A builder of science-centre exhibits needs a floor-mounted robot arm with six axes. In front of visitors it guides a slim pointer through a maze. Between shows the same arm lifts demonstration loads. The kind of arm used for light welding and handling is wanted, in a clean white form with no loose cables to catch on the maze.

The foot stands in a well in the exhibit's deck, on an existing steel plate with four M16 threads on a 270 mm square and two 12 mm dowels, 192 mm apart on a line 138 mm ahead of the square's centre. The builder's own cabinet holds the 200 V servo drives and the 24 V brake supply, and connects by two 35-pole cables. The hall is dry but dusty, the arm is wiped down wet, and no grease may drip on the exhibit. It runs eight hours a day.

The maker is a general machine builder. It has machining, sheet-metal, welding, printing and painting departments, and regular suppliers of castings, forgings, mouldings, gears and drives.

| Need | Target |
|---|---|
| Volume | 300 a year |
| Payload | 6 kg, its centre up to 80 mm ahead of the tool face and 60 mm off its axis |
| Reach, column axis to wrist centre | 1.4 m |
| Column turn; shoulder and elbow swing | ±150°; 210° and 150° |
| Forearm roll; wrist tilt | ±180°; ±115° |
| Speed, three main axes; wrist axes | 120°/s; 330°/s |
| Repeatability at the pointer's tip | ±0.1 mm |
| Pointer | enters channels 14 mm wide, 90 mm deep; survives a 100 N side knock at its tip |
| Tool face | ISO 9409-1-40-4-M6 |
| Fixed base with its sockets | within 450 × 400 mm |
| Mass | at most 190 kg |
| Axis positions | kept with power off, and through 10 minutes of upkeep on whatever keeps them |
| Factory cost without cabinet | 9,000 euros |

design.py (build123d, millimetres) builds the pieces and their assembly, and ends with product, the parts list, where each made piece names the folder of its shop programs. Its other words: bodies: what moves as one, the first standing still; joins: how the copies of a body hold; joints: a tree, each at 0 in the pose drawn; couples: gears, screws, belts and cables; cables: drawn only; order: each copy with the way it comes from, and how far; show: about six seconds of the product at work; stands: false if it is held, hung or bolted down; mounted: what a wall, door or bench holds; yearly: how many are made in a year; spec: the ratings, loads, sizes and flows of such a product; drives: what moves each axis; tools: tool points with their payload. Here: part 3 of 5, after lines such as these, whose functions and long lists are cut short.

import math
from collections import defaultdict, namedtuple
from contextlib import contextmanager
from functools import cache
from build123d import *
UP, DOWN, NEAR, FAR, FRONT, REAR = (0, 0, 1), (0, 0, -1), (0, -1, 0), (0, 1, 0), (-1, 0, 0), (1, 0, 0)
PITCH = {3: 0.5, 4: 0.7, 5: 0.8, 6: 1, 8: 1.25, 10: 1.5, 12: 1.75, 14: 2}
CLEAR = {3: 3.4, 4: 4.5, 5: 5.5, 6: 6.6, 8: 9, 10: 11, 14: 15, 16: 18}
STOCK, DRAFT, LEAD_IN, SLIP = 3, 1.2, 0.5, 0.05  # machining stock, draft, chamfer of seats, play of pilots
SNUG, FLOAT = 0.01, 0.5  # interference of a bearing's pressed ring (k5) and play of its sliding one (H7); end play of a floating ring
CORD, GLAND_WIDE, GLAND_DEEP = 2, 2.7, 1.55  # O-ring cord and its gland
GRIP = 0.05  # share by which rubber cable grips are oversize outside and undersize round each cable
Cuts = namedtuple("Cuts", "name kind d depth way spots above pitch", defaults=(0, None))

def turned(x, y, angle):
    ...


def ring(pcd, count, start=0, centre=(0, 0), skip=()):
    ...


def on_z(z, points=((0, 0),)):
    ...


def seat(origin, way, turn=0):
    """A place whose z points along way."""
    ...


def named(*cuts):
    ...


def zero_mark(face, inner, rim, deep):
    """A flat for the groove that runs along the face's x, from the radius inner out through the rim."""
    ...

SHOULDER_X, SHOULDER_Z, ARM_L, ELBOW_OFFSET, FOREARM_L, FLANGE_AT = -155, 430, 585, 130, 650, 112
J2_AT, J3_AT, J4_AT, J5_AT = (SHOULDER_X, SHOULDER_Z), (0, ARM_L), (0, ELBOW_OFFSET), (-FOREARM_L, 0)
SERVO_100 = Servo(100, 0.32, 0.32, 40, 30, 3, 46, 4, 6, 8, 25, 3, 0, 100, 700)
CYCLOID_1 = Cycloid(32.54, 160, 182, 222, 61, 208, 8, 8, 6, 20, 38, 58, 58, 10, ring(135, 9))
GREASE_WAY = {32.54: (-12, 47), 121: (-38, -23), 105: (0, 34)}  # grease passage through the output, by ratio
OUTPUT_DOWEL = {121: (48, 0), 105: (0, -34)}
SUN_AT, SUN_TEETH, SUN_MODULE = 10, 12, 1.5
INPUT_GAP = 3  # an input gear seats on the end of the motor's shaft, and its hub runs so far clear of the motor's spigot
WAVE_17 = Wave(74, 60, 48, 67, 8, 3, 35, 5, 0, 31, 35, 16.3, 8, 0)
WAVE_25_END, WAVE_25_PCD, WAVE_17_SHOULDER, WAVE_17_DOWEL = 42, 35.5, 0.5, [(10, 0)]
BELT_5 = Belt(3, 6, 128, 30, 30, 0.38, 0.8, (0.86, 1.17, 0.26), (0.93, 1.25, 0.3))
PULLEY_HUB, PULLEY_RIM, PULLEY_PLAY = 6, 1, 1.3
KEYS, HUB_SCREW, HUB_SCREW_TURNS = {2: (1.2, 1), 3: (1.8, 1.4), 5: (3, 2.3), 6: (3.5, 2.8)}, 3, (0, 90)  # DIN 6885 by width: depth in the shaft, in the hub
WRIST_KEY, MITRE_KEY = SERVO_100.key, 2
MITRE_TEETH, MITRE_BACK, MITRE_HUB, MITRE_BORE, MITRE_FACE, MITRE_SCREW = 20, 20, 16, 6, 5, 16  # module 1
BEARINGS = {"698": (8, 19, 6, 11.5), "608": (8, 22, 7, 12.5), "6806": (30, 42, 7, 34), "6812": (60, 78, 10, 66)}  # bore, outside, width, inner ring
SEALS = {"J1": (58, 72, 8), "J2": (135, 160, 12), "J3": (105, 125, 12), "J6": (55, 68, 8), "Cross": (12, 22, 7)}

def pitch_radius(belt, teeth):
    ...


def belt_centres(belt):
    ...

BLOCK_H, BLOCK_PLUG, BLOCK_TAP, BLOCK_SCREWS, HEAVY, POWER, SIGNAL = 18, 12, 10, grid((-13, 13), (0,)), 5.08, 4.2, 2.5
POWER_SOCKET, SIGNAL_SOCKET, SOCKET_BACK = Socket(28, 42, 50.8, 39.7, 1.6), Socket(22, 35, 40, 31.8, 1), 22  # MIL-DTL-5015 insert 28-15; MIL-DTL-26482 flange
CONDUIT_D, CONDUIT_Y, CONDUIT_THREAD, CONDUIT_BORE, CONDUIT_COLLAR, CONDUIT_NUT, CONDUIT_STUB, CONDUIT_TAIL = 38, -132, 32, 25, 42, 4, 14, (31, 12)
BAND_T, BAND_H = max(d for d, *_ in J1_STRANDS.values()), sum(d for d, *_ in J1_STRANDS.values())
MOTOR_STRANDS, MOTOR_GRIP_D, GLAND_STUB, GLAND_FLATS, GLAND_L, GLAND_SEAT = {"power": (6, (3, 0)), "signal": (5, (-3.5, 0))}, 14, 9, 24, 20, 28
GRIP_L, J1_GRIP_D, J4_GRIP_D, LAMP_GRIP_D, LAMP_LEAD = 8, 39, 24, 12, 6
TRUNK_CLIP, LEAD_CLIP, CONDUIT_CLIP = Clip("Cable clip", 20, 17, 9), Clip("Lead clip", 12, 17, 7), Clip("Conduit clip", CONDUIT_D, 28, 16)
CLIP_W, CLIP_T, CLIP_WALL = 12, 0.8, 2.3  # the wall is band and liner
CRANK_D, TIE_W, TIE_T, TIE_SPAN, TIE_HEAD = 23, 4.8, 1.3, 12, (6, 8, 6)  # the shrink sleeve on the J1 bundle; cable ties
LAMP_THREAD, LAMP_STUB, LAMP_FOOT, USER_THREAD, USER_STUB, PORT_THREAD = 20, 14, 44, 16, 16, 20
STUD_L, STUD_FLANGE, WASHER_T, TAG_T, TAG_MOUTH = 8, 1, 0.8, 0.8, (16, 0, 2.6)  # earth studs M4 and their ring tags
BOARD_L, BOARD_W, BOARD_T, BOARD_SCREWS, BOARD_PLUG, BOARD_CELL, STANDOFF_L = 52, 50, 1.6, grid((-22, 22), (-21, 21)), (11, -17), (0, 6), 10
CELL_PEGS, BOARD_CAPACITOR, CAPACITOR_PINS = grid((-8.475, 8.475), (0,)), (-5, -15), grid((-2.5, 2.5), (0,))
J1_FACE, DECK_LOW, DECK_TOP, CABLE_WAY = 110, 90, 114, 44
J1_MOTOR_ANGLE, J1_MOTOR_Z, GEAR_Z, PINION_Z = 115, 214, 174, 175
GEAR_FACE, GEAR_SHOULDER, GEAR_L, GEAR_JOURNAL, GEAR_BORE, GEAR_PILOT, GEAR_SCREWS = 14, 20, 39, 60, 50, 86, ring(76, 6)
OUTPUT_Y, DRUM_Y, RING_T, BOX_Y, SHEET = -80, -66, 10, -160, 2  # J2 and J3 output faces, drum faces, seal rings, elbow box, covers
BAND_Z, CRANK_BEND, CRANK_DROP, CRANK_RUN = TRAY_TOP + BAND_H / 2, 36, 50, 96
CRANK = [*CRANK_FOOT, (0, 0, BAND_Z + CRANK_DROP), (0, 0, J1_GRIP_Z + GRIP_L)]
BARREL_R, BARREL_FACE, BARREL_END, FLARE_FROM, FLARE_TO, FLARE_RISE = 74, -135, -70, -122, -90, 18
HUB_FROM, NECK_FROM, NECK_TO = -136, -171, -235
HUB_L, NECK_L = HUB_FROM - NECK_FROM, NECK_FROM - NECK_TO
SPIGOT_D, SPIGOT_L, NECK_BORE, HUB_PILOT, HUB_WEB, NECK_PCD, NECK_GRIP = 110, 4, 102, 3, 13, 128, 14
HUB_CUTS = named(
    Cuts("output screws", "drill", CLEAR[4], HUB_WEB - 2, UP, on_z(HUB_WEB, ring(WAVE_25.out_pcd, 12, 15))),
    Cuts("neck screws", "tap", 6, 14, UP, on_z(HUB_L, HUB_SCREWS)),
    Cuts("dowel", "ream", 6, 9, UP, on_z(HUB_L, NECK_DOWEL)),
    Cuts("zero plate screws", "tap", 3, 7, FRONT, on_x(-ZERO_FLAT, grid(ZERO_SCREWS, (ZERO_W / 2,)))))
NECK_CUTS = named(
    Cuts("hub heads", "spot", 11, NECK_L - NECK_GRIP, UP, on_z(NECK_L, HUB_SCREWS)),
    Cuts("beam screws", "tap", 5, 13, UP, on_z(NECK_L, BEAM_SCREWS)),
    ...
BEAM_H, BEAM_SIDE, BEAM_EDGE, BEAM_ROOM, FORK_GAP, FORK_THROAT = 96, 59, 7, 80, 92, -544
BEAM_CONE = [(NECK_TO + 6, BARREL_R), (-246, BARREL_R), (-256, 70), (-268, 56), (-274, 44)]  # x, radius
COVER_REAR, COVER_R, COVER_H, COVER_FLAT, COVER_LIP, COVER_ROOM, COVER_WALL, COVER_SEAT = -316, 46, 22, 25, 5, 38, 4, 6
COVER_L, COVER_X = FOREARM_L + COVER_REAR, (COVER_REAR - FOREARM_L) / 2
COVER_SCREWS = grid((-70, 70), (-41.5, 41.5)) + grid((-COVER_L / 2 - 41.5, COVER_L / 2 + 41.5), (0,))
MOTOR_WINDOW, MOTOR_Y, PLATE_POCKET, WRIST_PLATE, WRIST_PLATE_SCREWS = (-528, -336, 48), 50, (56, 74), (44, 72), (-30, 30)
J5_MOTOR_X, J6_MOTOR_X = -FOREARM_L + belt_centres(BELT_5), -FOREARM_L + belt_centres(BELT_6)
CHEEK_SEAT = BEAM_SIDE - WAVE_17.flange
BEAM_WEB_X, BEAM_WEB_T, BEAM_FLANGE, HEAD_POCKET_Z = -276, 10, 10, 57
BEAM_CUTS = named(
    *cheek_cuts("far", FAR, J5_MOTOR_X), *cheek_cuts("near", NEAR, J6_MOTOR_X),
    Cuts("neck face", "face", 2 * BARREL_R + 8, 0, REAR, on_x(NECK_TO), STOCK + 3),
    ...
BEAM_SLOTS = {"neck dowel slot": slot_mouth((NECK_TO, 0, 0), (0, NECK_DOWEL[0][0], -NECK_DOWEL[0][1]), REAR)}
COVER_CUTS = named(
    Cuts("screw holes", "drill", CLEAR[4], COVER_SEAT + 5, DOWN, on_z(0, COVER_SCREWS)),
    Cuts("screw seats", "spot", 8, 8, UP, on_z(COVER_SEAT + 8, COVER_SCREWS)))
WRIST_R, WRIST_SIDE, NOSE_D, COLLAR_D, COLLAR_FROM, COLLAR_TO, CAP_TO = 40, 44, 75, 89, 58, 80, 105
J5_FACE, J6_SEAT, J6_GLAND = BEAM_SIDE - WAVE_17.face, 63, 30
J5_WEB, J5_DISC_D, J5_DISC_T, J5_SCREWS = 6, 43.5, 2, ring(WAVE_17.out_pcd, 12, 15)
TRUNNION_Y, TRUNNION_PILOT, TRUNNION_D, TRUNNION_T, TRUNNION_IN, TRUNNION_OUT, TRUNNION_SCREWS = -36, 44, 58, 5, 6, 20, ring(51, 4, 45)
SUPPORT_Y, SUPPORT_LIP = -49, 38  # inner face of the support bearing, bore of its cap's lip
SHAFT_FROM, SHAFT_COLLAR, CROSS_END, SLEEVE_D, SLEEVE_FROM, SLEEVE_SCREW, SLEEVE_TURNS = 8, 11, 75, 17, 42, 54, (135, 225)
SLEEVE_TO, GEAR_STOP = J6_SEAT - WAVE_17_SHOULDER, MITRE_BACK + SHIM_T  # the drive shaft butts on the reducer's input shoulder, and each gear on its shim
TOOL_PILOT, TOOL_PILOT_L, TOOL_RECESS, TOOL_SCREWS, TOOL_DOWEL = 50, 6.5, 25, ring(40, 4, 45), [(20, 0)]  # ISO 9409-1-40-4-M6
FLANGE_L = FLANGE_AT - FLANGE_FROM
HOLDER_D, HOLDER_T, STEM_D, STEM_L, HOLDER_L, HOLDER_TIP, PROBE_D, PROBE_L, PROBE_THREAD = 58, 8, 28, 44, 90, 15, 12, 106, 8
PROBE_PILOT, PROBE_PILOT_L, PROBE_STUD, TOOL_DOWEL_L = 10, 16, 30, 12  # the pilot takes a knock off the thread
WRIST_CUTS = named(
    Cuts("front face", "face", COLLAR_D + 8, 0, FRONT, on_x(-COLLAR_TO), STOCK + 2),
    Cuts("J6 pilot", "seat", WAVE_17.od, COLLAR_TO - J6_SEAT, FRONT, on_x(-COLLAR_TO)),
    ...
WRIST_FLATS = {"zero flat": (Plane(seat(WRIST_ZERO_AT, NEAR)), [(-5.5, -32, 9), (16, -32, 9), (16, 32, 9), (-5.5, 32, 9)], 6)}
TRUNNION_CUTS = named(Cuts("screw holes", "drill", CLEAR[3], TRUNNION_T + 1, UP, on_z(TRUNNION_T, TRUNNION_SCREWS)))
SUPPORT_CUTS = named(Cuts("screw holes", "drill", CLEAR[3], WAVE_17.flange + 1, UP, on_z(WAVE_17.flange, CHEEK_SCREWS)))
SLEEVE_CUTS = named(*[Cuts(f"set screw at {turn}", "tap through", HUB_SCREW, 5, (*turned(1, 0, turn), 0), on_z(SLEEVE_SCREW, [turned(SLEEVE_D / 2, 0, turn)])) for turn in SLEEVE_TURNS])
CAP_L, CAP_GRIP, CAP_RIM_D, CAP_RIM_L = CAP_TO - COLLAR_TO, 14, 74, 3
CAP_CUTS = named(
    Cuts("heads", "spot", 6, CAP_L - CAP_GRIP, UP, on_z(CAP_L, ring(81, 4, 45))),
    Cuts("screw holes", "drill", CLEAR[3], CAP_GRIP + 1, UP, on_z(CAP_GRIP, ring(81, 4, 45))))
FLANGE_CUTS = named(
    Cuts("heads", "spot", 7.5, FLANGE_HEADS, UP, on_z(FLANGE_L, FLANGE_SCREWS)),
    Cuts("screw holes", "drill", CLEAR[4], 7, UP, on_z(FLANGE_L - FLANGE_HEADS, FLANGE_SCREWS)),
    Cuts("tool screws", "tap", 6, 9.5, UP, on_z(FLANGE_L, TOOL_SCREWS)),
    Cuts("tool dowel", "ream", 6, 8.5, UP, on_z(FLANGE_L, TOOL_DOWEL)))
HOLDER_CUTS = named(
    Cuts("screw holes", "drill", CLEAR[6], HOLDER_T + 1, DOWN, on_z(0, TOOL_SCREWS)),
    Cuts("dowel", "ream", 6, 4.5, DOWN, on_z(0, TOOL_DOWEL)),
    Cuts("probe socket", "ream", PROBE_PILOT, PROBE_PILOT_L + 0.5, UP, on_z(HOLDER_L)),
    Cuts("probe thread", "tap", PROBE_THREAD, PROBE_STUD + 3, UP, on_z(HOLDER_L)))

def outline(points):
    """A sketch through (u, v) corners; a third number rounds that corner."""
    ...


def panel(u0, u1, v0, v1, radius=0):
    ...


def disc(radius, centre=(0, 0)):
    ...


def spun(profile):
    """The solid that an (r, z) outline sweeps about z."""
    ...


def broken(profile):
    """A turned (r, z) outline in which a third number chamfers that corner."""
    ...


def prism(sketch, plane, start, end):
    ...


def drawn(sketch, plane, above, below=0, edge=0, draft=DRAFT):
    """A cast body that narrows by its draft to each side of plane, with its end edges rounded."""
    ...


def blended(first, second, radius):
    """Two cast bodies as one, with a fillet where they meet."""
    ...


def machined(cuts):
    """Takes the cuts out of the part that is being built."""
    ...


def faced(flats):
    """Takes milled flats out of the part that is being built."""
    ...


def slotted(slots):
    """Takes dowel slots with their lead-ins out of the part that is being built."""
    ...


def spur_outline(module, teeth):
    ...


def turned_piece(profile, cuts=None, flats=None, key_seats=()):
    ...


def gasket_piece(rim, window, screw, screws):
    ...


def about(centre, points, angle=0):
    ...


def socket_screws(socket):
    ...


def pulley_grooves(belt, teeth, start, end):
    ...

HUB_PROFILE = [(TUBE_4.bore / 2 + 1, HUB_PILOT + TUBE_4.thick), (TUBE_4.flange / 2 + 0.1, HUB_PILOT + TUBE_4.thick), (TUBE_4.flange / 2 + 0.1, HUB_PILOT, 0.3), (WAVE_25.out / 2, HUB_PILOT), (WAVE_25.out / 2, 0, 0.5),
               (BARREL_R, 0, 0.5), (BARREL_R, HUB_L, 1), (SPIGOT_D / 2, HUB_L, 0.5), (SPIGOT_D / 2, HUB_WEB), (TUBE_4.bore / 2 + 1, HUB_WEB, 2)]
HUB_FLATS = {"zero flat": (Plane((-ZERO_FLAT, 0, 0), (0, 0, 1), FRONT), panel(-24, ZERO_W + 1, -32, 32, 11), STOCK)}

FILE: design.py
NECK_PROFILE = [(NECK_BORE / 2, -SPIGOT_L, 1), ((SPIGOT_D - SLIP) / 2, -SPIGOT_L, 0.5), ((SPIGOT_D - SLIP) / 2, 0), (BARREL_R, 0, 1), (BARREL_R, NECK_L, 1),
                ((SPIGOT_D - SLIP) / 2, NECK_L), ((SPIGOT_D - SLIP) / 2, NECK_L + SPIGOT_L, 0.5), (NECK_BORE / 2, NECK_L + SPIGOT_L, 1)]


def make_j4_hub():
    return turned_piece(HUB_PROFILE, HUB_CUTS, HUB_FLATS)


def make_forearm_neck():
    return turned_piece(NECK_PROFILE, NECK_CUTS)


def cheek_flats(name, way, motor_x):
    wide, high = PLATE_POCKET
    return {f"{name} cover face": (Plane((0, way[1] * BEAM_SIDE, 0), (1, 0, 0), way), panel(-FOREARM_L - 56, COVER_REAR + COVER_R + 2, -52, 52, 51), 8),
            f"{name} plate pocket": (Plane((motor_x, way[1] * MOTOR_Y, 0), (1, 0, 0), way), panel(-wide / 2, wide / 2, -high / 2, high / 2, 7), BEAM_SIDE - MOTOR_Y)}


BEAM_FLATS = cheek_flats("far", FAR, J5_MOTOR_X) | cheek_flats("near", NEAR, J6_MOTOR_X)
BEAM_FLATS |= {f"{name} head pocket": (Plane((NECK_TO - BEAM_FLANGE, 0, way[2] * HEAD_POCKET_Z), REAR, way), panel(-28, 0, -23, 23, 3.5), BARREL_R + 1 - HEAD_POCKET_Z)
               for name, way in (("top", UP), ("bottom", DOWN))}


@cache
def beam_body():
    side = BEAM_SIDE + STOCK
    with BuildPart() as bar:
        with BuildSketch(Plane.XZ):
            with Locations(J5_AT):
                Circle(BEAM_H / 2)
            add(outline(panel(-FOREARM_L, BEAM_CONE[1][0], -BEAM_H / 2, BEAM_H / 2)))
        extrude(amount=side + 0.5, both=True)
        fillet([e for e in bar.edges() if abs(e.center().Y) > side and e.center().X < BEAM_CONE[1][0] - 1], BEAM_EDGE)
        add(drawn(outline(panel(-FOREARM_L - 80, 0, -side, side)), Plane.XY, BEAM_H, BEAM_H), mode=Mode.INTERSECT)
        add(seat((0, 0, 0), REAR) * spun([(0, -FOREARM_L - 80), (82, -FOREARM_L - 80), (82, COVER_REAR - 20), (76, COVER_REAR + 24, 60), (58, BEAM_CONE[2][0]), (0, BEAM_CONE[2][0])]), mode=Mode.INTERSECT)
        gap = outline(panel(-FOREARM_L - 80, FORK_THROAT + 1.2, -FORK_GAP / 2 - 1.2, FORK_GAP / 2 + 1.2, 9))
        add([drawn(gap, Plane.XY.offset(-55), 55), drawn(gap, Plane.XY.offset(55), 0, 55)], mode=Mode.SUBTRACT)
    with BuildPart() as body:
        cone = [(r, x) if k in (0, len(BEAM_CONE) - 1) else (r, x, 14) for k, (x, r) in enumerate(BEAM_CONE)]
        add(seat((0, 0, 0), REAR) * spun([(0, BEAM_CONE[-1][0]), *cone[::-1], (0, BEAM_CONE[0][0])]))
        add(drawn(outline(panel(-400, NECK_TO + 4, -90, 90)), Plane.XY, 90, 90), mode=Mode.INTERSECT)
        add(bar.part)
    return body.part


@cache
def beam_room():
    """The beam's hollows on either side of its web, open under both covers and to the neck"""
    start, end, high = MOTOR_WINDOW
    with BuildPart() as room:
        add(drawn(outline(panel(FORK_THROAT + 10, BEAM_WEB_X - BEAM_WEB_T, -BEAM_ROOM / 2, BEAM_ROOM / 2, 10)), Plane.XY, BEAM_ROOM / 2, BEAM_ROOM / 2, edge=6))
        add(prism(outline(panel(start, end, -high / 2, high / 2, 5)), Plane.XZ, -BEAM_SIDE - 24, BEAM_SIDE + 24))
        add(seat((0, 0, 0), REAR) * spun([(0, BEAM_WEB_X), (34, BEAM_WEB_X, 4), (NECK_BORE / 2 - 1, BEAM_CONE[1][0] - 4, 10), (NECK_BORE / 2 - 1, NECK_TO + 28), (0, NECK_TO + 32)]))
    return room.part


def make_forearm_beam():
    with BuildPart() as beam:
        add(beam_body())
        add(beam_room(), mode=Mode.SUBTRACT)
        faced(BEAM_FLATS)
        machined(BEAM_CUTS)
        slotted(BEAM_SLOTS)
    return beam.part


COVER_FLATS = {"rim": (Plane((0, 0, 0), (1, 0, 0), DOWN), panel(-COVER_L / 2 - COVER_R - 5, COVER_L / 2 + COVER_R + 5, -COVER_R - 5, COVER_R + 5), STOCK)}


def stadium(profile):
    """An (r, z) outline carried along the cover and round both of its ends."""
    section = [(-p[0], *p[1:]) for p in profile[-2:0:-1]] + profile[1:-1]
    with BuildPart() as end:
        revolve(Plane.YZ * outline(profile), Axis.Z, 180)
    with BuildPart() as body:
        add(prism(outline(section), Plane.YZ, -COVER_L / 2, COVER_L / 2))
        add([Rot(0, 0, turn) * Pos(-COVER_L / 2, 0, 0) * end.part for turn in (0, 180)])
    return body.part


@cache
def cover_body():
    return stadium([(0, -2), (COVER_R + 0.2, -2), (COVER_R - 0.2, COVER_LIP, 5), (COVER_FLAT + 1, COVER_H, 8), (0, COVER_H)])


@cache
def cover_room():
    return stadium([(0, -16), (COVER_ROOM - 6, -16), (COVER_ROOM + 0.2, -2), (COVER_ROOM - 0.2, COVER_LIP, 3), (COVER_FLAT - 2, COVER_H - COVER_WALL, 5), (0, COVER_H - COVER_WALL)])


def make_forearm_cover():
    with BuildPart() as cover:
        add(cover_body())
        add(cover_room(), mode=Mode.SUBTRACT)
        faced(COVER_FLATS)
        machined(COVER_CUTS)
    return cover.part


def make_forearm_gasket():
    rim, window = [SlotCenterToCenter(COVER_L, 2 * radius) for radius in (COVER_R, COVER_ROOM - 1)]
    return gasket_piece(rim, window, 4, COVER_SCREWS)


# ================================================================ wrist and probe
@cache
def wrist_blank():
    nose = spun([(0, 0), (NOSE_D / 2, 0), (NOSE_D / 2 + 2, COLLAR_FROM - 3, 4), (COLLAR_D / 2, COLLAR_FROM, 3), (COLLAR_D / 2, COLLAR_TO + 6), (0, COLLAR_TO + 6)])
    with BuildPart() as blank:
        add(blended(seat((0, 0, 0), FRONT) * nose, prism(disc(WRIST_R), Plane.XZ, -WRIST_SIDE - 6, WRIST_SIDE + 6), 4))
        add(drawn(outline(panel(-COLLAR_TO - STOCK, 50, -WRIST_SIDE - STOCK, WRIST_SIDE + STOCK)), Plane.XY, 50, 50), mode=Mode.INTERSECT)
    return blank.part


@cache
def wrist_room():
    """The cored ways along J5 and J6, with a print at each end"""
    gear, reducer, end = TRUNNION_PILOT / 2 - STOCK, WAVE_17.body / 2 - 2, WRIST_SIDE + 22
    pilot = WAVE_17.od / 2 - STOCK
    with BuildPart() as room:
        add(seat((0, 0, 0), FAR) * spun([(0, -end - 1), (gear, -end), (gear, J5_FACE - J5_WEB - STOCK, 3), (0, J5_FACE - J5_WEB - STOCK)]))
        add(seat((0, 0, 0), FAR) * spun([(0, J5_FACE + 6), (reducer, J5_FACE + 6, 3), (reducer, end + 8), (0, end + 9)]))
        add(seat((0, 0, 0), FRONT) * spun([(0, 0), (8.5, 0), (8.5, J6_SEAT + STOCK), (pilot, J6_SEAT + STOCK, 3), (pilot, COLLAR_TO + 22), (0, COLLAR_TO + 23)]))
    return room.part


def make_wrist_body():
    with BuildPart() as body:
        add(wrist_blank())
        add(wrist_room(), mode=Mode.SUBTRACT)
        faced(WRIST_FLATS)
        machined(WRIST_CUTS)
    return body.part


PULLEY_FROM = MOTOR_Y + SERVO_100.reach - PULLEY_HUB - BELT_5.wide - PULLEY_PLAY - 2 * PULLEY_RIM
SMALL_BORE, SMALL_OD, SMALL_W, _ = BEARINGS["698"]
SUPPORT_BORE, SUPPORT_OD, SUPPORT_W, _ = BEARINGS["6806"]
SMALL_SEAT, SUPPORT_JOURNAL, SUPPORT_SEAT = (SMALL_OD - SNUG) / 2, (SUPPORT_BORE + SNUG) / 2, (SUPPORT_OD + SNUG) / 2
TRACK_R, CROSS_SEAL_R, TRUNNION_END = SEALS["Cross"][0] / 2, SEALS["Cross"][1] / 2, TRUNNION_IN + SEALS["Cross"][2]
TRUNNION_GLAND_D, TRUNNION_GLAND_Z = 41, -3.5
TRUNNION_PROFILE = [(CROSS_SEAL_R, -TRUNNION_END, 0.5), ((TRUNNION_PILOT - SLIP) / 2, -TRUNNION_END, 0.5), ((TRUNNION_PILOT - SLIP) / 2, 0), (TRUNNION_D / 2, 0, 0.3), (TRUNNION_D / 2, TRUNNION_T, 0.3),
                    (SUPPORT_JOURNAL + 1.5, TRUNNION_T), (SUPPORT_JOURNAL + 1.5, TRUNNION_Y - SUPPORT_Y), (SUPPORT_JOURNAL, TRUNNION_Y - SUPPORT_Y), (SUPPORT_JOURNAL, TRUNNION_OUT, 0.5),
                    (SMALL_SEAT, TRUNNION_OUT, 0.3), (SMALL_SEAT, TRUNNION_OUT - SMALL_W), (SMALL_SEAT - 1.5, TRUNNION_OUT - SMALL_W), (SMALL_SEAT - 1.5, SMALL_W - TRUNNION_IN), (SMALL_SEAT, SMALL_W - TRUNNION_IN),
                    (SMALL_SEAT, -TRUNNION_IN, 0.3), (CROSS_SEAL_R, -TRUNNION_IN)]
SUPPORT_IN, SUPPORT_FLOOR = -SUPPORT_Y - 1 - CHEEK_SEAT, -SUPPORT_Y + SUPPORT_W + FLOAT - CHEEK_SEAT
SUPPORT_PROFILE = [(SUPPORT_SEAT, SUPPORT_IN, 0.5), ((WAVE_17.body - SLIP) / 2, SUPPORT_IN, 0.5), ((WAVE_17.body - SLIP) / 2, 0), (WAVE_17.od / 2, 0, 0.3), (WAVE_17.od / 2, WAVE_17.flange, 0.5),
                   (SUPPORT_LIP / 2, WAVE_17.flange, 0.5), (SUPPORT_LIP / 2, SUPPORT_FLOOR), (SUPPORT_SEAT, SUPPORT_FLOOR)]
STUB_R, CROSS_SHOULDER, CROSS_OUTER = (MITRE_BORE - SNUG) / 2, -TRUNNION_Y - TRUNNION_IN, TRUNNION_OUT - TRUNNION_Y
TRACK_END_R, TRACK_TAPER = TRACK_R - 0.7, 1.5  # the track tapers at both ends: to lead the seal on, and to bear on the inner ring alone
CROSS_PROFILE = [(0, SHAFT_FROM), (STUB_R, SHAFT_FROM, 0.4), (STUB_R, GEAR_STOP), (TRACK_END_R, GEAR_STOP), (TRACK_R, GEAR_STOP + TRACK_TAPER),
                 (TRACK_R, CROSS_SHOULDER - TRACK_TAPER), (TRACK_END_R, CROSS_SHOULDER), (SMALL_BORE / 2, CROSS_SHOULDER), (SMALL_BORE / 2, CROSS_END, 0.5), (0, CROSS_END)]
SPACER_L = PULLEY_FROM - CROSS_OUTER  # one spacer lies behind the cross shaft's pulley, one behind the J6 gear
J6_BEARING_AT = GEAR_STOP + SPACER_L
SPACER_PROFILE = panel(SMALL_BORE / 2 + 0.1, SHAFT_COLLAR / 2, 0, SPACER_L)
SLEEVE_PROFILE = [(0, SHAFT_FROM), (STUB_R, SHAFT_FROM, 0.4), (STUB_R, GEAR_STOP), (SMALL_BORE / 2, GEAR_STOP, 0.3), (SMALL_BORE / 2, J6_BEARING_AT + BEARINGS["608"][2]),
                  (SHAFT_COLLAR / 2, J6_BEARING_AT + BEARINGS["608"][2]), (SHAFT_COLLAR / 2, SLEEVE_FROM - 3), (SLEEVE_D / 2, SLEEVE_FROM), (SLEEVE_D / 2, SLEEVE_TO, 0.5), (0, SLEEVE_TO)]
SLEEVE_SOCKET = named(Cuts("socket", "ream", WAVE_17.shaft, 16.5, UP, on_z(SLEEVE_TO)))
KeySeat = namedtuple("KeySeat", "name wide long z floor crown")  # floor and crown are radii
GEAR_KEY = KeySeat("gear key seat", MITRE_KEY, 8, 14.5, STUB_R - KEYS[MITRE_KEY][0], STUB_R)
PULLEY_KEY = KeySeat("pulley key seat", WRIST_KEY, 10, 65.5, SMALL_BORE / 2 - KEYS[WRIST_KEY][0], SMALL_BORE / 2)
SLEEVE_SLOT = KeySeat("slot for the reducer's key", WRIST_KEY, 19, SLEEVE_TO - 7, WAVE_17.shaft / 2 - 0.5, SLEEVE_D / 2)
CAP_PROFILE = [(WAVE_17.body / 2 + 0.5, -3, 0.5), ((WAVE_17.od - SLIP) / 2, -3, 0.5), ((WAVE_17.od - SLIP) / 2, 0), (COLLAR_D / 2, 0, 1.5), (COLLAR_D / 2, CAP_L - CAP_RIM_L, 0.5),
               (CAP_RIM_D / 2, CAP_L - CAP_RIM_L), (CAP_RIM_D / 2, CAP_L, 0.5),
               (SEALS["J6"][1] / 2, CAP_L, 0.5), (SEALS["J6"][1] / 2, CAP_L - SEALS["J6"][2]), (WAVE_17.body / 2 + 0.5, CAP_L - SEALS["J6"][2])]
FLANGE_PROFILE = [(TOOL_RECESS / 2, 3), (WAVE_17.out / 2, 3), (WAVE_17.out / 2, 0, 0.5), (SEALS["J6"][0] / 2 - 0.6, 0), (SEALS["J6"][0] / 2, 1), (SEALS["J6"][0] / 2, FLANGE_L - TOOL_PILOT_L, 0.5),
                  (TOOL_PILOT / 2, FLANGE_L - TOOL_PILOT_L), (TOOL_PILOT / 2, FLANGE_L, 0.5), (TOOL_RECESS / 2, FLANGE_L, 0.3)]
CAP_FLATS = {"J6 zero mark": zero_mark(Pos(0, 0, CAP_L), SEALS["J6"][1] / 2 + 1, CAP_RIM_D / 2, 0.5)}
FLANGE_FLATS = {"J6 zero mark": zero_mark(Pos(0, 0, FLANGE_L - TOOL_PILOT_L), TOOL_PILOT / 2 + 0.2, SEALS["J6"][0] / 2, 0.5)}
PROBE_FLATS = {f"{name} spanner flat": (Plane((5 * way[0], 0, 0), (0, way[0], 0), way), panel(-8, 8, 2, 10), 1) for name, way in (("first", REAR), ("second", FRONT))}
HOLDER_PROFILE = [(0, -4), ((TOOL_RECESS - SLIP) / 2, -4, 0.5), ((TOOL_RECESS - SLIP) / 2, 0), (HOLDER_D / 2, 0, 0.5), (HOLDER_D / 2, HOLDER_T, 1), (STEM_D / 2, HOLDER_T),
                  (STEM_D / 2, STEM_L), (HOLDER_TIP / 2, HOLDER_L), (0, HOLDER_L)]
PROBE_RELIEF_D, PROBE_RELIEF_L = 6.2, 3
PROBE_PROFILE = [(0, -PROBE_STUD), (PROBE_THREAD / 2, -PROBE_STUD, 1), (PROBE_THREAD / 2, -PROBE_PILOT_L), ((PROBE_PILOT - SLIP) / 2, -PROBE_PILOT_L, 0.5), ((PROBE_PILOT - SLIP) / 2, 0),
                 (PROBE_D / 2, 0), (PROBE_D / 2, PROBE_L, 2), (0, PROBE_L)]


def make_j5_clamp_disc():
    with BuildPart() as clamp:
        with BuildSketch():
            Circle(J5_DISC_D / 2)
            with Locations(*J5_SCREWS):
                Circle(CLEAR[4] / 2, mode=Mode.SUBTRACT)
        extrude(amount=J5_DISC_T)
    return clamp.part


def make_wrist_trunnion():
    with BuildPart() as trunnion:
        add(turned_piece(TRUNNION_PROFILE, TRUNNION_CUTS))
        add(spun(panel(TRUNNION_GLAND_D / 2, TRUNNION_PILOT / 2, TRUNNION_GLAND_Z - GLAND_WIDE / 2, TRUNNION_GLAND_Z + GLAND_WIDE / 2)), mode=Mode.SUBTRACT)
    return trunnion.part


def make_support_cap():
    return turned_piece(SUPPORT_PROFILE, SUPPORT_CUTS)


def make_cross_shaft():
    return turned_piece(CROSS_PROFILE, key_seats=[GEAR_KEY, PULLEY_KEY])


def make_shaft_spacer():
    return turned_piece(SPACER_PROFILE)


def make_j6_drive_shaft():
    return turned_piece(SLEEVE_PROFILE, SLEEVE_SOCKET | SLEEVE_CUTS, key_seats=[GEAR_KEY, SLEEVE_SLOT])


def make_wrist_cap():
    return turned_piece(CAP_PROFILE, CAP_CUTS, CAP_FLATS)


def make_tool_flange():
    return turned_piece(FLANGE_PROFILE, FLANGE_CUTS, FLANGE_FLATS)


def make_probe_holder():
    return turned_piece(HOLDER_PROFILE, HOLDER_CUTS)


def make_probe():
    with BuildPart() as probe:
        add(turned_piece(PROBE_PROFILE, flats=PROBE_FLATS))
        add(spun(panel(PROBE_RELIEF_D / 2, PROBE_D / 2, -PROBE_PILOT_L - PROBE_RELIEF_L, -PROBE_PILOT_L)), mode=Mode.SUBTRACT)
    return probe.part


# ================================================================ bought parts
CAP_HEADS = {3: (5.5, 2.5), 4: (7, 3), 5: (8.5, 4), 6: (10, 5), 8: (13, 6), 10: (16, 8), 14: (21, 12)}  # head, key
BUTTON_HEADS = {4: (7.6, 2.2, 2.5), 5: (9.5, 2.75, 3)}  # head, height, key


def rods(d, start, end, points=((0, 0),), mode=Mode.SUBTRACT):
    add([Solid.make_cylinder(d / 2, end - start, Plane((x, y, start))) for x, y in points], mode=mode)


def hexagon(flats, start, end, mode=Mode.SUBTRACT):
    add(prism(outline(ring(flats / math.cos(math.pi / 6), 6)), Plane.XY, start, end), mode=mode)


def thread(d, start, end, male=False, pitch=None):
    return {"male": male, "d": d, "pitch": pitch or PITCH[d], "from": start, "to": end}


def tapped(d, points, start, end):
    return [thread(d, (x, y, start), (x, y, end)) for x, y in points]


def make_cap_screw(d, length):
    head, key = CAP_HEADS[d]
    with BuildPart() as screw:
        add(spun(broken([(0, -length), (d / 2, -length, 0.4), (d / 2, 0), (head / 2, 0), (head / 2, d, d / 10), (0, d)])))
        hexagon(key, 0.45 * d, d)
    return screw.part


def make_button_screw(d, length):
    head, high, key = BUTTON_HEADS[d]
    with BuildPart() as screw:
        add(spun(broken([(0, -length), (d / 2, -length, 0.4), (d / 2, 0), (head / 2, 0), (head / 2, 0.15 * high), (0.42 * head, 0.55 * high), (0.24 * head, high), (0, high)])))
        hexagon(key, 0.4 * high, high)
    return screw.part


def make_set_screw(d, length):
    with BuildPart() as screw:
        add(spun(broken([(0, -length), (d / 2, -length, 0.12 * d), (d / 2, 0), (0, 0)])))
        hexagon(d / 2, -0.4 * length, 0)
    return screw.part


def make_dowel(d, length):
    return turned_piece([(0, 0), (d / 2, 0, 0.6), (d / 2, length, 0.6), (0, length)])


def make_sleeve(bore, outside, length):
    return spun(panel(bore / 2, outside / 2, 0, length))


def make_o_ring(bore):
    with BuildPart() as cord:
        Torus((bore + CORD) / 2, CORD / 2)
    return cord.part


def make_shaft_seal(shaft, outside, wide):
    r, rim = shaft / 2, outside / 2
    return spun([(r + 0.6, 0), (rim, 0), (rim, wide), (rim - 1.5, wide), (rim - 1.5, 1.5), (r + 2.2, 1.5), (r + 2.2, wide - 1), (r + 0.8, wide - 1), (r, wide - 2), (r, wide - 2.5)])


def raceway(size, play=0):
    """The (r, z) outline of the inner ring's groove."""
    bore, _, wide, shoulder = BEARINGS[size]
    land, floor = shoulder / 2 + play, (3 * shoulder + bore) / 8 + play
    return [(land, 0.3 * wide), (floor, 0.4 * wide), (floor, 0.6 * wide), (land, 0.7 * wide)]


def make_inner_ring(size):
    bore, _, wide, shoulder = BEARINGS[size]
    return spun([(bore / 2, 0), (shoulder / 2, 0), *raceway(size), (shoulder / 2, wide), (bore / 2, wide)])


def make_outer_ring(size):  # with its balls and seals
    _, outside, wide, shoulder = BEARINGS[size]
    lip, rim = shoulder / 2 + SLIP, outside / 2 - 1.7
    return spun([(lip, 0.3), (rim, 0.3), (rim, 0), (outside / 2, 0), (outside / 2, wide), (rim, wide), (rim, wide - 0.3), (lip, wide - 0.3), *raceway(size, SLIP)[::-1]])


def servo_plugs(servo):
    """The middles of the power-and-brake plug and the encoder plug, and their size."""
    size = 12 if servo.square < 80 else 18
    return [(servo.square / 2 + size / 2, 0, -servo.length * share) for share in (0.5, 0.72)], size


def make_servo_case(servo):
    """Flange on z = 0, then stator, brake and encoder cap toward -z."""
    half, cap = servo.square / 2, -0.8 * servo.length
    corner = servo.pcd / math.sqrt(8) - CAP_HEADS[servo.screw][0] / 2 - 0.6
    waist = [turned(u, v, 90 * k) for k in range(4) for u, v in ((half, -corner), (half, corner), (corner + 2, corner), (corner, corner + 2))]
    plugs, size = servo_plugs(servo)
    with BuildPart() as case:
        add(prism(outline(panel(-half, half, -half, half, servo.screw)), Plane.XY, -servo.flange, 0))
        add(prism(outline(waist), Plane.XY, -0.58 * servo.length, -servo.flange))
        add(prism(outline(waist), Plane.XY, cap, -0.59 * servo.length))
        add(spun(broken([(0, -servo.length), (0.86 * half, -servo.length, 3), (0.86 * half, -1), (servo.pilot / 2 - SLIP / 2, -1), (servo.pilot / 2 - SLIP / 2, servo.spigot, 0.3), (0, servo.spigot)])))
        with Locations(*[(x - 1, y, z) for x, y, z in plugs]):
            Box(size + 2, size, size)
        rods(CLEAR[servo.screw], -servo.flange, 0, ring(servo.pcd, 4, 45))
        rods(servo.shaft + 0.1, -0.9 * servo.length, servo.spigot)
        rods(half + 1, -0.55 * servo.length - 0.2, -servo.flange - 6 + 0.2)
        rods(1.3 * half + 1, -0.7 * servo.length - 0.2, -0.66 * servo.length + 0.2)
        rods(1.2 * half + 1, -0.9 * servo.length - 2, -0.88 * servo.length + 2)
    return case.part


def key_top(shaft, wide):
    return shaft / 2 + wide - KEYS[wide][0]


def fitted_key(shaft, wide, start, end):
    add(prism(outline(panel(0, key_top(shaft, wide), -wide / 2, wide / 2)), Plane.XY, start, end))


def keyway(bore, wide, start, end):
    add(prism(outline(panel(0, bore / 2 + KEYS[wide][1], -wide / 2, wide / 2)), Plane.XY, start, end), mode=Mode.SUBTRACT)


def hub_holes(hub, z):
    add([Solid.make_cylinder(HUB_SCREW / 2, hub, Plane((0, 0, z), z_dir=turned(1, 0, turn))) for turn in HUB_SCREW_TURNS], mode=Mode.SUBTRACT)


def hub_threads(bore, key, hub, z):
    return [thread(HUB_SCREW, (*turned(bore / 2 + KEYS[key][1] * (turn == 0), 0, turn), z), (*turned(hub, 0, turn), z)) for turn in HUB_SCREW_TURNS]


def make_key(wide, long):  # DIN 6885 A
    with BuildPart() as key:
        with BuildSketch():
            SlotOverall(long, wide)
        extrude(amount=wide)
        chamfer(key.edges().filter_by(Plane.XY), 0.2)
    return key.part


def make_servo_rotor(servo):
    """Shaft with magnets, brake disc and code disc, and a key on its end."""
    half = servo.square / 2
    with BuildPart() as rotor:
        rods(servo.shaft, -0.9 * servo.length, servo.reach, mode=Mode.ADD)
        rods(half, -0.55 * servo.length, -servo.flange - 6, mode=Mode.ADD)
        rods(1.3 * half, -0.7 * servo.length, -0.66 * servo.length, mode=Mode.ADD)
        rods(1.2 * half, -0.9 * servo.length, -0.88 * servo.length, mode=Mode.ADD)
        fitted_key(servo.shaft, servo.key, 10, servo.reach - 2)
        if servo.centre:
            rods(servo.centre, servo.reach - 16, servo.reach)
    return rotor.part


def make_cycloid_case(unit):
    pilot = (unit.pilot - SLIP) / 2
    with BuildPart() as case:
        add(spun(broken([(unit.out / 2 + 0.1, unit.front), (pilot, unit.front, 1), (pilot, unit.flange), (unit.od / 2, unit.flange), (unit.od / 2, unit.seat), (pilot, unit.seat), (pilot, unit.back, 1),
                         (unit.out / 2 + 0.1, unit.back), (unit.out / 2 + 0.1, unit.back - 7.9), (unit.out / 2 + 4.1, unit.back - 7.9), (unit.out / 2 + 4.1, unit.front + 7.9), (unit.out / 2 + 0.1, unit.front + 7.9)])))
        rods(CLEAR[unit.screw], unit.flange, unit.seat, ring(unit.pcd, unit.count, 180 / unit.count))
    return case.part


def make_cycloid_output(unit):
    """The carrier with its cranks and lobed discs, in its angular contact bearings."""
    r = unit.out / 2 - SLIP / 2
    with BuildPart() as carrier:
        add(spun(broken([(unit.hole / 2, 0), (r, 0, 0.5), (r, unit.front + 8), (r + 4, unit.front + 8), (r + 4, unit.back - 8), (r, unit.back - 8), (r, unit.length, 2), (unit.hole / 2, unit.length)])))
        add(spun(panel(unit.out / 2 - 5, unit.out / 2 - 5 + GLAND_WIDE, 0, GLAND_DEEP)), mode=Mode.SUBTRACT)
        rods(unit.bolt, 0, 2 * unit.bolt, unit.bolts)
        if unit.ratio in GREASE_WAY:
            rods(6, 0, unit.length, [GREASE_WAY[unit.ratio]])
        if unit.ratio in OUTPUT_DOWEL:
            rods(6, 0, 9, [OUTPUT_DOWEL[unit.ratio]])
    return carrier.part.mirror(Plane.XZ)


def make_cycloid_input(unit, servo, motor_y):
    """The input gear that comes with a solid unit, bored and keyed for the motor."""
    shaft_end, hub_end = motor_y - OUTPUT_Y - servo.reach, motor_y - OUTPUT_Y - servo.spigot - INPUT_GAP
    with BuildPart() as gear:
        extrude(Plane.XY.offset(SUN_AT) * spur_outline(SUN_MODULE, SUN_TEETH), 14, dir=UP)
        add(spun(broken([(0, SUN_AT + 14), (10.5, SUN_AT + 14), (10.5, shaft_end - 8), (unit.hole / 2 - 1, shaft_end - 8, 2), (unit.hole / 2 - 1, hub_end, 1), (0, hub_end)])))
        rods(servo.shaft, shaft_end, hub_end)
        rods(CLEAR[servo.centre], SUN_AT, shaft_end)
        keyway(servo.shaft, servo.key, shaft_end, hub_end)
    return gear.part


def make_hollow_cycloid_input():
    top = GEAR_Z + 2 - J1_FACE
    with BuildPart() as shaft:
        rods(CYCLOID_1.hole - 0.1, 4, top, mode=Mode.ADD)
        rods(GEAR_PILOT - SLIP, CYCLOID_1.length + 0.2, top, mode=Mode.ADD)
        rods(GEAR_BORE, 0, top)
        rods(5, CYCLOID_1.length, top, GEAR_SCREWS)
    return shaft.part


def make_wave_case(unit):
    """The flange's input-side face on z = 0, the output toward +z."""
    with BuildPart() as case:
        add(spun(broken([(0, -unit.back), ((unit.body - SLIP) / 2, -unit.back, 0.5), ((unit.body - SLIP) / 2, unit.front, 0.8), (0, unit.front)])))
        rods(unit.od - SLIP, 0, unit.flange, mode=Mode.ADD)
        rods(CLEAR[unit.screw], 0, unit.flange, ring(unit.pcd, unit.count, 180 / unit.count))
        rods(unit.out + 0.1, 3, unit.front)
        rods(unit.out + 6.1, unit.front - 10.1, unit.front - 3.9)
        rods(unit.shaft + (0.1 if unit.bore else 4.1), -unit.back, 3)  # the lip of its input seal
    return case.part


def make_wave_output(unit):
    """Flexspline cup and the inner race of the crossed roller bearing."""
    with BuildPart() as output:
        add(spun(broken([(0, 3.2), ((unit.out - SLIP) / 2, 3.2), ((unit.out - SLIP) / 2, unit.face, 0.3), (0, unit.face)])))
        rods(unit.out + 6, unit.front - 10, unit.front - 4, mode=Mode.ADD)
        rods(unit.out - 4, 3, unit.face - 11)
        rods(4, unit.face - 9, unit.face, ring(unit.out_pcd, 12, 15))
        if unit.bore:
            rods(unit.shaft + 0.1, 0, unit.face)
        else:
            rods(6, unit.face - 8, unit.face, WAVE_17_DOWEL)
    return output.part

def make_wave_input(unit):
    """Input shaft and wave generator."""
    with BuildPart() as shaft:
        rods(unit.shaft, -unit.end, unit.face - 2 if unit.bore else 12, mode=Mode.ADD)
        rods(unit.out - 4.2, 3.2, 12, mode=Mode.ADD)
        if unit.bore:
            rods(WAVE_25_END - SLIP, -unit.end, -unit.back - 0.2, mode=Mode.ADD)
            rods(unit.bore, -unit.end, unit.face)
            rods(3, -unit.end, -unit.back - 0.3, ring(WAVE_25_PCD, 6))
        else:
            rods(unit.shaft + 4, -WAVE_17_SHOULDER, 3.2, mode=Mode.ADD)
            fitted_key(unit.shaft, WRIST_KEY, 1.5 - unit.end, -1.5)
    return shaft.part


def pulley_sizes(belt):
    """Hub radius, length, and the belt's middle from the hub's end."""
    face = belt.wide + PULLEY_PLAY
    return round(0.62 * pitch_radius(belt, belt.driver)), PULLEY_HUB + face + 2 * PULLEY_RIM, PULLEY_HUB + PULLEY_RIM + face / 2


def make_pulley(belt, bore, key):
    rim, (hub, length, _) = pitch_radius(belt, belt.driver) - belt.land, pulley_sizes(belt)
    with BuildPart() as pulley:
        add(spun([(bore / 2, 0), (hub, 0), (hub, PULLEY_HUB), (rim + 2, PULLEY_HUB), (rim + 2, PULLEY_HUB + PULLEY_RIM), (rim, PULLEY_HUB + PULLEY_RIM),
                  (rim, length - PULLEY_RIM), (rim + 2, length - PULLEY_RIM), (rim + 2, length), (bore / 2, length)]))
        add(pulley_grooves(belt, belt.driver, PULLEY_HUB + PULLEY_RIM, length - PULLEY_RIM), mode=Mode.SUBTRACT)
        keyway(bore, key, 0, length)
        hub_holes(hub, PULLEY_HUB / 2)
    return pulley.part


def belt_point(belt, s, h):
    """The point s along the loop, clockwise from the top of the driver, and h outside the pitch line."""
    r1, r2, centres = pitch_radius(belt, belt.driver), pitch_radius(belt, belt.driven), belt_centres(belt)
    a = math.asin((r1 - r2) / centres)
    run, wrap = centres * math.cos(a), r2 * (math.pi - 2 * a)
    if s < run:
        return (r1 + h) * math.sin(a) + s * math.cos(a), (r1 + h) * math.cos(a) - s * math.sin(a)
    if s < run + wrap:
        t = math.pi / 2 - a - (s - run) / r2
        return centres + (r2 + h) * math.cos(t), (r2 + h) * math.sin(t)
    if s < 2 * run + wrap:
        s -= run + wrap
        return centres + (r2 + h) * math.sin(a) - s * math.cos(a), -(r2 + h) * math.cos(a) - s * math.sin(a)
    t = a - math.pi / 2 - (s - 2 * run - wrap) / r1
    return (r1 + h) * math.cos(t), (r1 + h) * math.sin(t)


def belt_mesh(belt):
    """The places of the driver and the driven pulley in the belt's frame, each turned to meet a tooth."""
    centres = belt_centres(belt)
    (x1, y1), (x2, y2) = [belt_point(belt, (k + 0.5) * belt.pitch, 0) for k in (belt.teeth - 1, int(centres / belt.pitch) + 1)]
    return Rot(0, 0, math.degrees(math.atan2(y1, x1))), Pos(centres, 0, 0) * Rot(0, 0, math.degrees(math.atan2(y2, x2 - centres)))


def make_belt(belt):
    r1, r2, centres = pitch_radius(belt, belt.driver), pitch_radius(belt, belt.driven), belt_centres(belt)
    a = math.degrees(math.asin((r1 - r2) / centres))
    radius, high, root = belt.tooth
    lean = math.degrees(math.asin((high - radius - root) / (radius + root)))
    foot = (radius + root) * math.cos(math.radians(lean))
    blend = [about((foot, root), [(0, -root)], -share * (90 + lean))[0] for share in (0, 0.5, 1)]
    tooth = [(-u, v) for u, v in blend] + [(0, high)] + blend[::-1]
    teeth = [[belt_point(belt, (k + 0.5) * belt.pitch + u, -belt.land - v) for u, v in tooth] for k in range(belt.teeth)]
    inside = [edge for points, after in zip(teeth, teeth[1:] + teeth)
              for edge in (*[Edge.make_three_point_arc(*points[k:k + 3]) for k in (0, 2, 4)], Edge.make_line(points[-1], after[0]))]
    (x1, y1), (x2, y2) = turned(0, r1 + belt.back, -a), turned(0, r2 + belt.back, -a)
    with BuildPart() as loop:
        with BuildLine() as back:
            Line((x1, y1), (centres + x2, y2))
            ThreePointArc((centres + x2, y2), (centres + r2 + belt.back, 0), (centres + x2, -y2))
            Line((centres + x2, -y2), (x1, -y1))
            ThreePointArc((x1, -y1), (-r1 - belt.back, 0), (x1, y1))
        extrude(Face(back.wire(), [Wire(inside)]), amount=belt.wide / 2, both=True)
    return loop.part


def make_mitre_gear():
    """Module 1; the cone's apex at the origin, the hub toward +z."""
    cone = MITRE_TEETH / math.sqrt(2)
    flank = [(0.98, -1.5), (0.9, -0.6), (0.71, 0), (0.52, 0.5), (0.28, 0.98)]  # half thickness, height over the pitch cone

    def point(along, high):
        return (along + high) / math.sqrt(2), (along - high) / math.sqrt(2)

    def section(share):
        corners = [(side * half * share, point(cone * share, high * share)) for side in (1, -1) for half, high in flank[::side]]
        return Wire.make_polygon([(r, y, z) for y, (r, z) in corners])

    toe = 1 - MITRE_FACE / cone
    heel_root, toe_root, back = point(cone + 0.05, -1.3), point(cone * toe - 0.05, -1.3 * toe), point(cone + 0.05, -2.8)
    with BuildPart() as gear:
        add(spun([(MITRE_BORE / 2, toe_root[1] + 0.6), (toe_root[0] - 0.6, toe_root[1] + 0.6), toe_root, heel_root, (MITRE_HUB / 2, back[1]), (MITRE_HUB / 2, MITRE_BACK), (MITRE_BORE / 2, MITRE_BACK)]))
        with PolarLocations(0, MITRE_TEETH):
            add(Solid.make_loft([section(1), section(toe)], ruled=True))
        keyway(MITRE_BORE, MITRE_KEY, 0, MITRE_BACK)
        hub_holes(MITRE_HUB / 2, MITRE_SCREW)
    return gear.part


def make_eye_bolt():  # DIN 580 M12
    with BuildPart() as bolt:
        add(spun(broken([(0, -20.5), (6, -20.5, 1), (6, 0), (15, 0), (15, 4.5), (3.4, 10), (0, 10)])))
        with Locations(Location((0, 0, 26), (90, 0, 0))):
            Torus(21, 6)
    return bolt.part


def make_buffer(foot, top, high, stud):
    return spun([(0, -1.25 * stud), (stud / 2, -1.25 * stud), (stud / 2, 0), (foot / 2, 0), (foot / 2, 2), (top / 2, high, high / 4), (0, high)])


def make_plug_block(block):
    with BuildPart() as part:
        add(prism(outline(panel(-block.long / 2, block.long / 2, -block.wide / 2, block.wide / 2, 2)), Plane.XY, 0, BLOCK_H))
        for place, poles, pitch in block.plugs.values():
            with Locations((*place, BLOCK_H + BLOCK_PLUG / 2)):
                Box(poles / 3 * pitch + 1.4, 3 * pitch + 1.4, BLOCK_PLUG)
        rods(4, 0, BLOCK_TAP, BLOCK_SCREWS)
        add([Solid.make_cylinder(2, BLOCK_TAP, Plane((x, block.wide / 2, BLOCK_H / 2), z_dir=NEAR)) for x, _ in BLOCK_SCREWS], mode=Mode.SUBTRACT)
    return part.part


def make_flange_socket(socket):
    half = socket.square / 2
    with BuildPart() as part:
        add(prism(outline(panel(-half, half, -half, half, 4)), Plane.XY, 0, 3))
        rods(socket.d, -SOCKET_BACK, 20, mode=Mode.ADD)
        rods(socket.d - 4, 6, 20)
        rods(socket.pin, 6, 15, ring(0.72 * socket.d, 18) + ring(0.46 * socket.d, 12) + ring(0.2 * socket.d, 5), Mode.ADD)
        rods(3, 6, 18, [(0, socket.d / 2 - 1.8)], Mode.ADD)
        rods(CLEAR[3], 0, 3, socket_screws(socket))
    return part.part


def make_conduit_end():
    """Threaded stub, collar, and the ribbed tail that the conduit's spiral is screwed on."""
    bore, tail, end = CONDUIT_BORE / 2, CONDUIT_TAIL[0] / 2, CONDUIT_NUT + CONDUIT_TAIL[1]
    ribs = [point for z in range(CONDUIT_NUT, end, 4) for point in ((tail - 1, z), (tail - 1, z + 1.5), (tail, z + 1.5))]
    return turned_piece([(bore, -CONDUIT_STUB, 1), (CONDUIT_THREAD / 2, -CONDUIT_STUB, 1), (CONDUIT_THREAD / 2, 0), (CONDUIT_COLLAR / 2, 0), (CONDUIT_COLLAR / 2, CONDUIT_NUT, 1),
                         *ribs, (tail - 1, end), (bore, end, 1)])


def make_cable_gland():
    """Stub, body and cap nut, which squeezes the insert on its two cables."""
    with BuildPart() as gland:
        add(turned_piece([(0, -GLAND_STUB), (PORT_THREAD / 2, -GLAND_STUB, 0.8), (PORT_THREAD / 2, 0), (GLAND_FLATS / 2 - 1, 0), (GLAND_FLATS / 2 - 1, GLAND_L, 2.5), (0, GLAND_L)]))
        hexagon(GLAND_FLATS, 0, 5, Mode.ADD)
        hexagon(GLAND_FLATS, 7, GLAND_L - 4, Mode.ADD)
        rods(MOTOR_GRIP_D, -GLAND_STUB, GLAND_L)
    return gland.part


def clip_middle(clip):
    return Vector(-clip.reach, 0, clip.d / 2 + CLIP_WALL)


def make_cable_clip(clip):
    """Band and liner as one; the screw stands on the origin, and the cables run along y."""
    with BuildPart() as loop:
        with BuildSketch(Plane.XZ):
            add(outline(panel(-clip.reach, CLIP_W / 2, 0, 2 * CLIP_T)))
            with Locations((-clip.reach, clip_middle(clip).Z)):
                Circle(clip.d / 2 + CLIP_WALL)
                Circle(clip.d / 2, mode=Mode.SUBTRACT)
        extrude(amount=CLIP_W / 2, both=True)
        rods(CLEAR[5], 0, 2 * CLIP_T)
    return loop.part


def make_lamp_foot():
    return turned_piece([(0, -LAMP_STUB), (LAMP_THREAD / 2, -LAMP_STUB, 1), (LAMP_THREAD / 2, 0), (LAMP_FOOT / 2, 0), (LAMP_FOOT / 2, 12), (19.5, 26), (0, 26)])


def make_lamp_lens():
    return spun([(16.5, 26), (18.5, 26), (18, 54, 5), (0, 54), (0, 52), (16, 52, 3)])


def make_capped_port(stub, length, cap, high):
    with BuildPart() as port:
        add(turned_piece([(0, -length), (stub / 2, -length, 0.8), (stub / 2, 0), (cap / 2, 0), (cap / 2, high, min(3, high / 3)), (0, high)]))
        hexagon(8, high - 2, high)
    return port.part


def make_cable_grip(bore, strands):
    with BuildPart() as grip:
        rods(bore * (1 + GRIP), 0, GRIP_L, mode=Mode.ADD)
        for d, point in strands:
            rods(d * (1 - GRIP), 0, GRIP_L, [point])
    return grip.part


def make_shrink_sleeve():
    with BuildPart() as sleeve:
        with BuildLine() as way:
            FilletPolyline(*CRANK[::-1], radius=CRANK_BEND)
        with BuildSketch(Plane(CRANK[-1])):
            Circle(CRANK_D / 2)
            Circle(TRUNK_CLIP.d / 2, mode=Mode.SUBTRACT)
        sweep(path=way.wire())
    return sleeve.part


def make_cable_tie():
    """Pulled tight round the band and an ear of the tab, whose back lies on x = 0."""
    with BuildPart() as tie:
        with BuildSketch(Plane.XZ):
            with Locations((-TIE_SPAN / 2, BAND_H / 2)):
                RectangleRounded(TIE_SPAN + 2 * TIE_T, BAND_H + 2 * TIE_T, BAND_T / 2 + TIE_T)
                RectangleRounded(TIE_SPAN, BAND_H, BAND_T / 2, mode=Mode.SUBTRACT)
        extrude(amount=TIE_W / 2, both=True)
        with Locations((-TIE_SPAN / 2, 0, BAND_H)):
            Box(*TIE_HEAD, align=(Align.CENTER, Align.CENTER, Align.MIN))
    return tie.part


def make_standoff():
    with BuildPart() as standoff:
        hexagon(5.5, 0, STANDOFF_L, Mode.ADD)
        rods(3, 0, STANDOFF_L)
    return standoff.part


def make_backup_cell():
    """The cell in its holder, whose two pegs snap into the board."""
    with BuildPart() as cell:
        add(prism(outline(panel(-10.5, 10.5, -14, 14, 1)), Plane.XY, 0, 7))
        add(Solid.make_cylinder(7.25, 25, Plane((0, -12.5, 8.25), z_dir=FAR)))
        rods(3.2, -BOARD_T, 2, CELL_PEGS, Mode.ADD)
    return cell.part


def make_backup_capacitor():
    """A coin that stands on its two pins."""
    with BuildPart() as capacitor:
        add(Solid.make_cylinder(10.75, 8, Plane((0, -4, 11.5), z_dir=FAR)))
        rods(1, -BOARD_T, 4, CAPACITOR_PINS, Mode.ADD)
    return capacitor.part


def make_earth_tag():
    with BuildPart() as tag:
        add(prism(outline(panel(-4, 14, -4, 4, 3.5)), Plane.XY, 0, TAG_T))
        add(Solid.make_cylinder(2.2, 7, Plane((9, 0, 2.6), z_dir=REAR)))
        rods(4.3, 0, 1)
    return tag.part


def make_weld_stud():  # its flange is as wide as the tag that bears on it
    return turned_piece([(0, 0), (4, 0), (4, STUD_FLANGE), (2, STUD_FLANGE), (2, STUD_L, 0.4), (0, STUD_L)])


def make_nut():  # ISO 4032 M4
    with BuildPart() as nut:
        hexagon(7, 0, 3.2, Mode.ADD)
        rods(4, 0, 3.2)
    return nut.part


# ================================================================ parts list
WHITE, BLACK = "#f4f1f0 paint", "blackened steel"
CAST, BAR, STEEL_SHEET, GEAR_STEEL = "aluminium A356", "aluminium 6061-T6", "steel DC01", "case-hardening steel 16MnCr5"  # the links are A356-T6, treated at the foundry; that step is not listed
MADE = {
    "Base": ("cast iron", WHITE), "Connector plate": (STEEL_SHEET, "zinc steel"), "Battery board": ("FR4", "green plastic"), "J1 guide tube": ("acetal (POM)", "white plastic"),
    "Turret": ("ductile iron", WHITE), "Centre gear": (GEAR_STEEL, "steel"), "J1 pinion": (GEAR_STEEL, "steel"), "Turret side cover": (STEEL_SHEET, WHITE), "Turret lid": (STEEL_SHEET, WHITE),
    "J2 seal ring": (BAR, WHITE), "Upper arm": (CAST, WHITE), "Harness cover": (STEEL_SHEET, WHITE), "J3 seal ring": (BAR, WHITE), "Elbow housing": (CAST, WHITE),
    "Elbow cover": (STEEL_SHEET, WHITE), "Elbow rear cover": (STEEL_SHEET, WHITE), "J4 motor plate": ("mild steel S235", "zinc steel"), "J4 pulley": (BAR, "aluminium"),
    "J4 guide tube": ("acetal (POM)", "white plastic"), "J4 hub": (BAR, WHITE), "Zero plate": ("stainless steel 304", "stainless steel"), "Forearm neck": (BAR, WHITE),
    "Forearm beam": (CAST, WHITE), "Forearm cover": (CAST, WHITE), "Wrist motor plate": ("mild steel S235", "zinc steel"), "Wrist body": (CAST, WHITE),
    "Wrist trunnion": ("steel C45", BLACK), "Support cap": (BAR, "aluminium"), "Cross shaft": ("steel C45", "steel"), "Shaft spacer": ("steel C45", "steel"),
    "J6 drive shaft": ("steel C45", "steel"), "Wrist cap": (BAR, "polished aluminium"), "Tool flange": ("steel C45", BLACK), "Probe holder": (BAR, "polished aluminium"),
    "Probe": ("stainless steel 303", "stainless steel"), "J1 stop core": ("structural steel S355", BLACK), "J5 clamp disc": ("steel C45", BLACK),
    "Battery hatch": (STEEL_SHEET, "zinc steel"), "Block shelf": (STEEL_SHEET, "zinc steel")}
MADE |= {f"{name} gasket": ("foam", "black rubber") for name in ("Connector", "Battery", "Turret side", "Turret lid", "Elbow side", "Elbow rear", "Forearm")}
MADE["Cable tray"] = (STEEL_SHEET, "zinc steel")
PIECES = {name: {"folder": name.lower().replace(" ", "_"), "material": material, "finish": finish} for name, (material, finish) in MADE.items()}
PIECES["Probe"]["threads"] = [thread(PROBE_THREAD, (0, 0, -PROBE_PILOT_L - PROBE_RELIEF_L), (0, 0, -PROBE_STUD), male=True)]
PIECES["Probe holder"]["threads"] = tapped(PROBE_THREAD, [(0, 0)], HOLDER_L - PROBE_PILOT_L - 2, HOLDER_L - PROBE_STUD - 3)
MAKERS = {name: (globals()["make_" + piece["folder"]],) for name, piece in PIECES.items()}


def buy(name, sold_as, maker, finish, material=None, grams=None, threads=None):
    extra = {"material": material, "grams": grams, "threads": threads}
    PIECES[name] = {"bought": sold_as, "finish": finish} | {key: value for key, value in extra.items() if value}
    MAKERS[name] = maker
    return name


def buy_servo(servo):
    sold_as = f"AC servo motor {servo.watts} W, 200 V, {servo.torque} N m, 3000 rpm (5000 at most), with oil seal, 24 V brake of {servo.brake} N m and 17-bit absolute encoder"
    centre = tapped(servo.centre, [(0, 0)], servo.reach, servo.reach - 16) if servo.centre else None
    return (buy(f"Motor {servo.watts} W case", sold_as, (make_servo_case, servo), "black paint", "steel", round(0.75 * servo.grams)),
            buy(f"Motor {servo.watts} W rotor", sold_as, (make_servo_rotor, servo), "steel", "steel", round(0.25 * servo.grams), centre))


def buy_cycloid(joint, unit, sold_as, grams, maker, input_threads=None):
    bolts = tapped(unit.bolt, [(x, -y) for x, y in unit.bolts], 0, 2 * unit.bolt)
    return (buy(f"{joint} reducer case", sold_as, (make_cycloid_case, unit), "grey steel", "alloy steel", grams[0]),
            buy(f"{joint} reducer output", sold_as, (make_cycloid_output, unit), "bright steel", "alloy steel", grams[1], bolts),
            buy(f"{joint} reducer input", sold_as, maker, "bright steel", "alloy steel", grams[2], input_threads))


def buy_wave(joint, unit, sold_as, grams):
    end = tapped(3, ring(WAVE_25_PCD, 6), -unit.end, -unit.back - 0.3) if unit.bore else None
    return (buy(f"{joint} reducer case", sold_as, (make_wave_case, unit), "grey steel", "alloy steel", grams[0]),
            buy(f"{joint} reducer output", sold_as, (make_wave_output, unit), "bright steel", "bearing steel", grams[1], tapped(4, ring(unit.out_pcd, 12, 15), unit.face, unit.face - 9)),
            buy(f"{joint} reducer input", sold_as, (make_wave_input, unit), "bright steel", "alloy steel", grams[2], end))


def buy_pulley(belt, bore, key):
    sold_as = f"timing pulley HTD {belt.pitch}M, {belt.driver} teeth, {belt.wide} mm belt, bore {bore}, with a {key} mm keyway and two set screw holes"
    return buy(f"Pulley {belt.pitch}M", sold_as, (make_pulley, belt, bore, key), "aluminium", "aluminium 6061", None, hub_threads(bore, key, pulley_sizes(belt)[0], PULLEY_HUB / 2))


def buy_belt(joint, belt):
    sold_as = f"timing belt round-tooth {belt.pitch} mm, {belt.wide} wide, endless, {belt.teeth * belt.pitch} long, {belt.teeth} teeth"
    return buy(f"{joint} belt", sold_as, (make_belt, belt), "black rubber", "rubber")


def buy_buffer(name, foot, top, high, stud):
    return buy(name, f"polyurethane stop buffer {foot} x {high} on a steel stud M{stud}", (make_buffer, foot, top, high, stud), "black rubber", "TPU", None, [thread(stud, (0, 0, 0), (0, 0, -1.25 * stud), True)])


def stub(d, length):
    return [thread(d, (0, 0, 0), (0, 0, -length), True, 1.5)]


@cache
def shape(name):
    maker, *sizes = MAKERS[name]
    return maker(*sizes)


# ================================================================ places and order of assembly
PLACES, BODIES, JOINS, ORDER = defaultdict(list), defaultdict(list, base=[]), [], []
BENCHES = [ORDER]


def copy_of(piece, body, place):
    PLACES[piece].append(place)
    BODIES[body].append(f"{piece}-{len(PLACES[piece])}")
    return BODIES[body][-1]


def way_in(place, way=UP):
    return [round(v, 6) for v in (place * Pos(way)).position - place.position]


def point_in(place, point=(0, 0, 0)):
    return [round(v, 4) for v in (place * Pos(point)).position]


def step(copies, way, travel=120, **how):
    BENCHES[-1].append({"put": copies} | (how or {"from": way, "travel": travel}))
    return copies


def put(piece, body, place, way=UP, travel=120, **how):
    """One copy, brought in from the side that way points to in its own frame."""
    return step([copy_of(piece, body, place)], way_in(place, way), travel, **how)[0]


@contextmanager
def bench(name, way=None, travel=200, **how):
    """What is put inside this block is built aside, and then brought in as one."""
    BENCHES.append([])
    yield
    steps = BENCHES.pop()
    BENCHES[-1].append({"group": name, "steps": steps})
    step(["@" + name], way, travel, **how)


def screws(d, length, body, frame, spots, way=UP, lift=0, button=False, sunk=0):
    kind, standard, maker = ("Button screw", "ISO7380", make_button_screw) if button else ("Screw", "ISO4762", make_cap_screw)
    piece = buy(f"{kind} M{d}x{length}", f"{standard} M{d}x{length}", (maker, d, length), BLACK)
    return step([copy_of(piece, body, frame * seat(spot, way) * Pos(0, 0, lift)) for spot in spots], way_in(frame, way), length + sunk + 4)
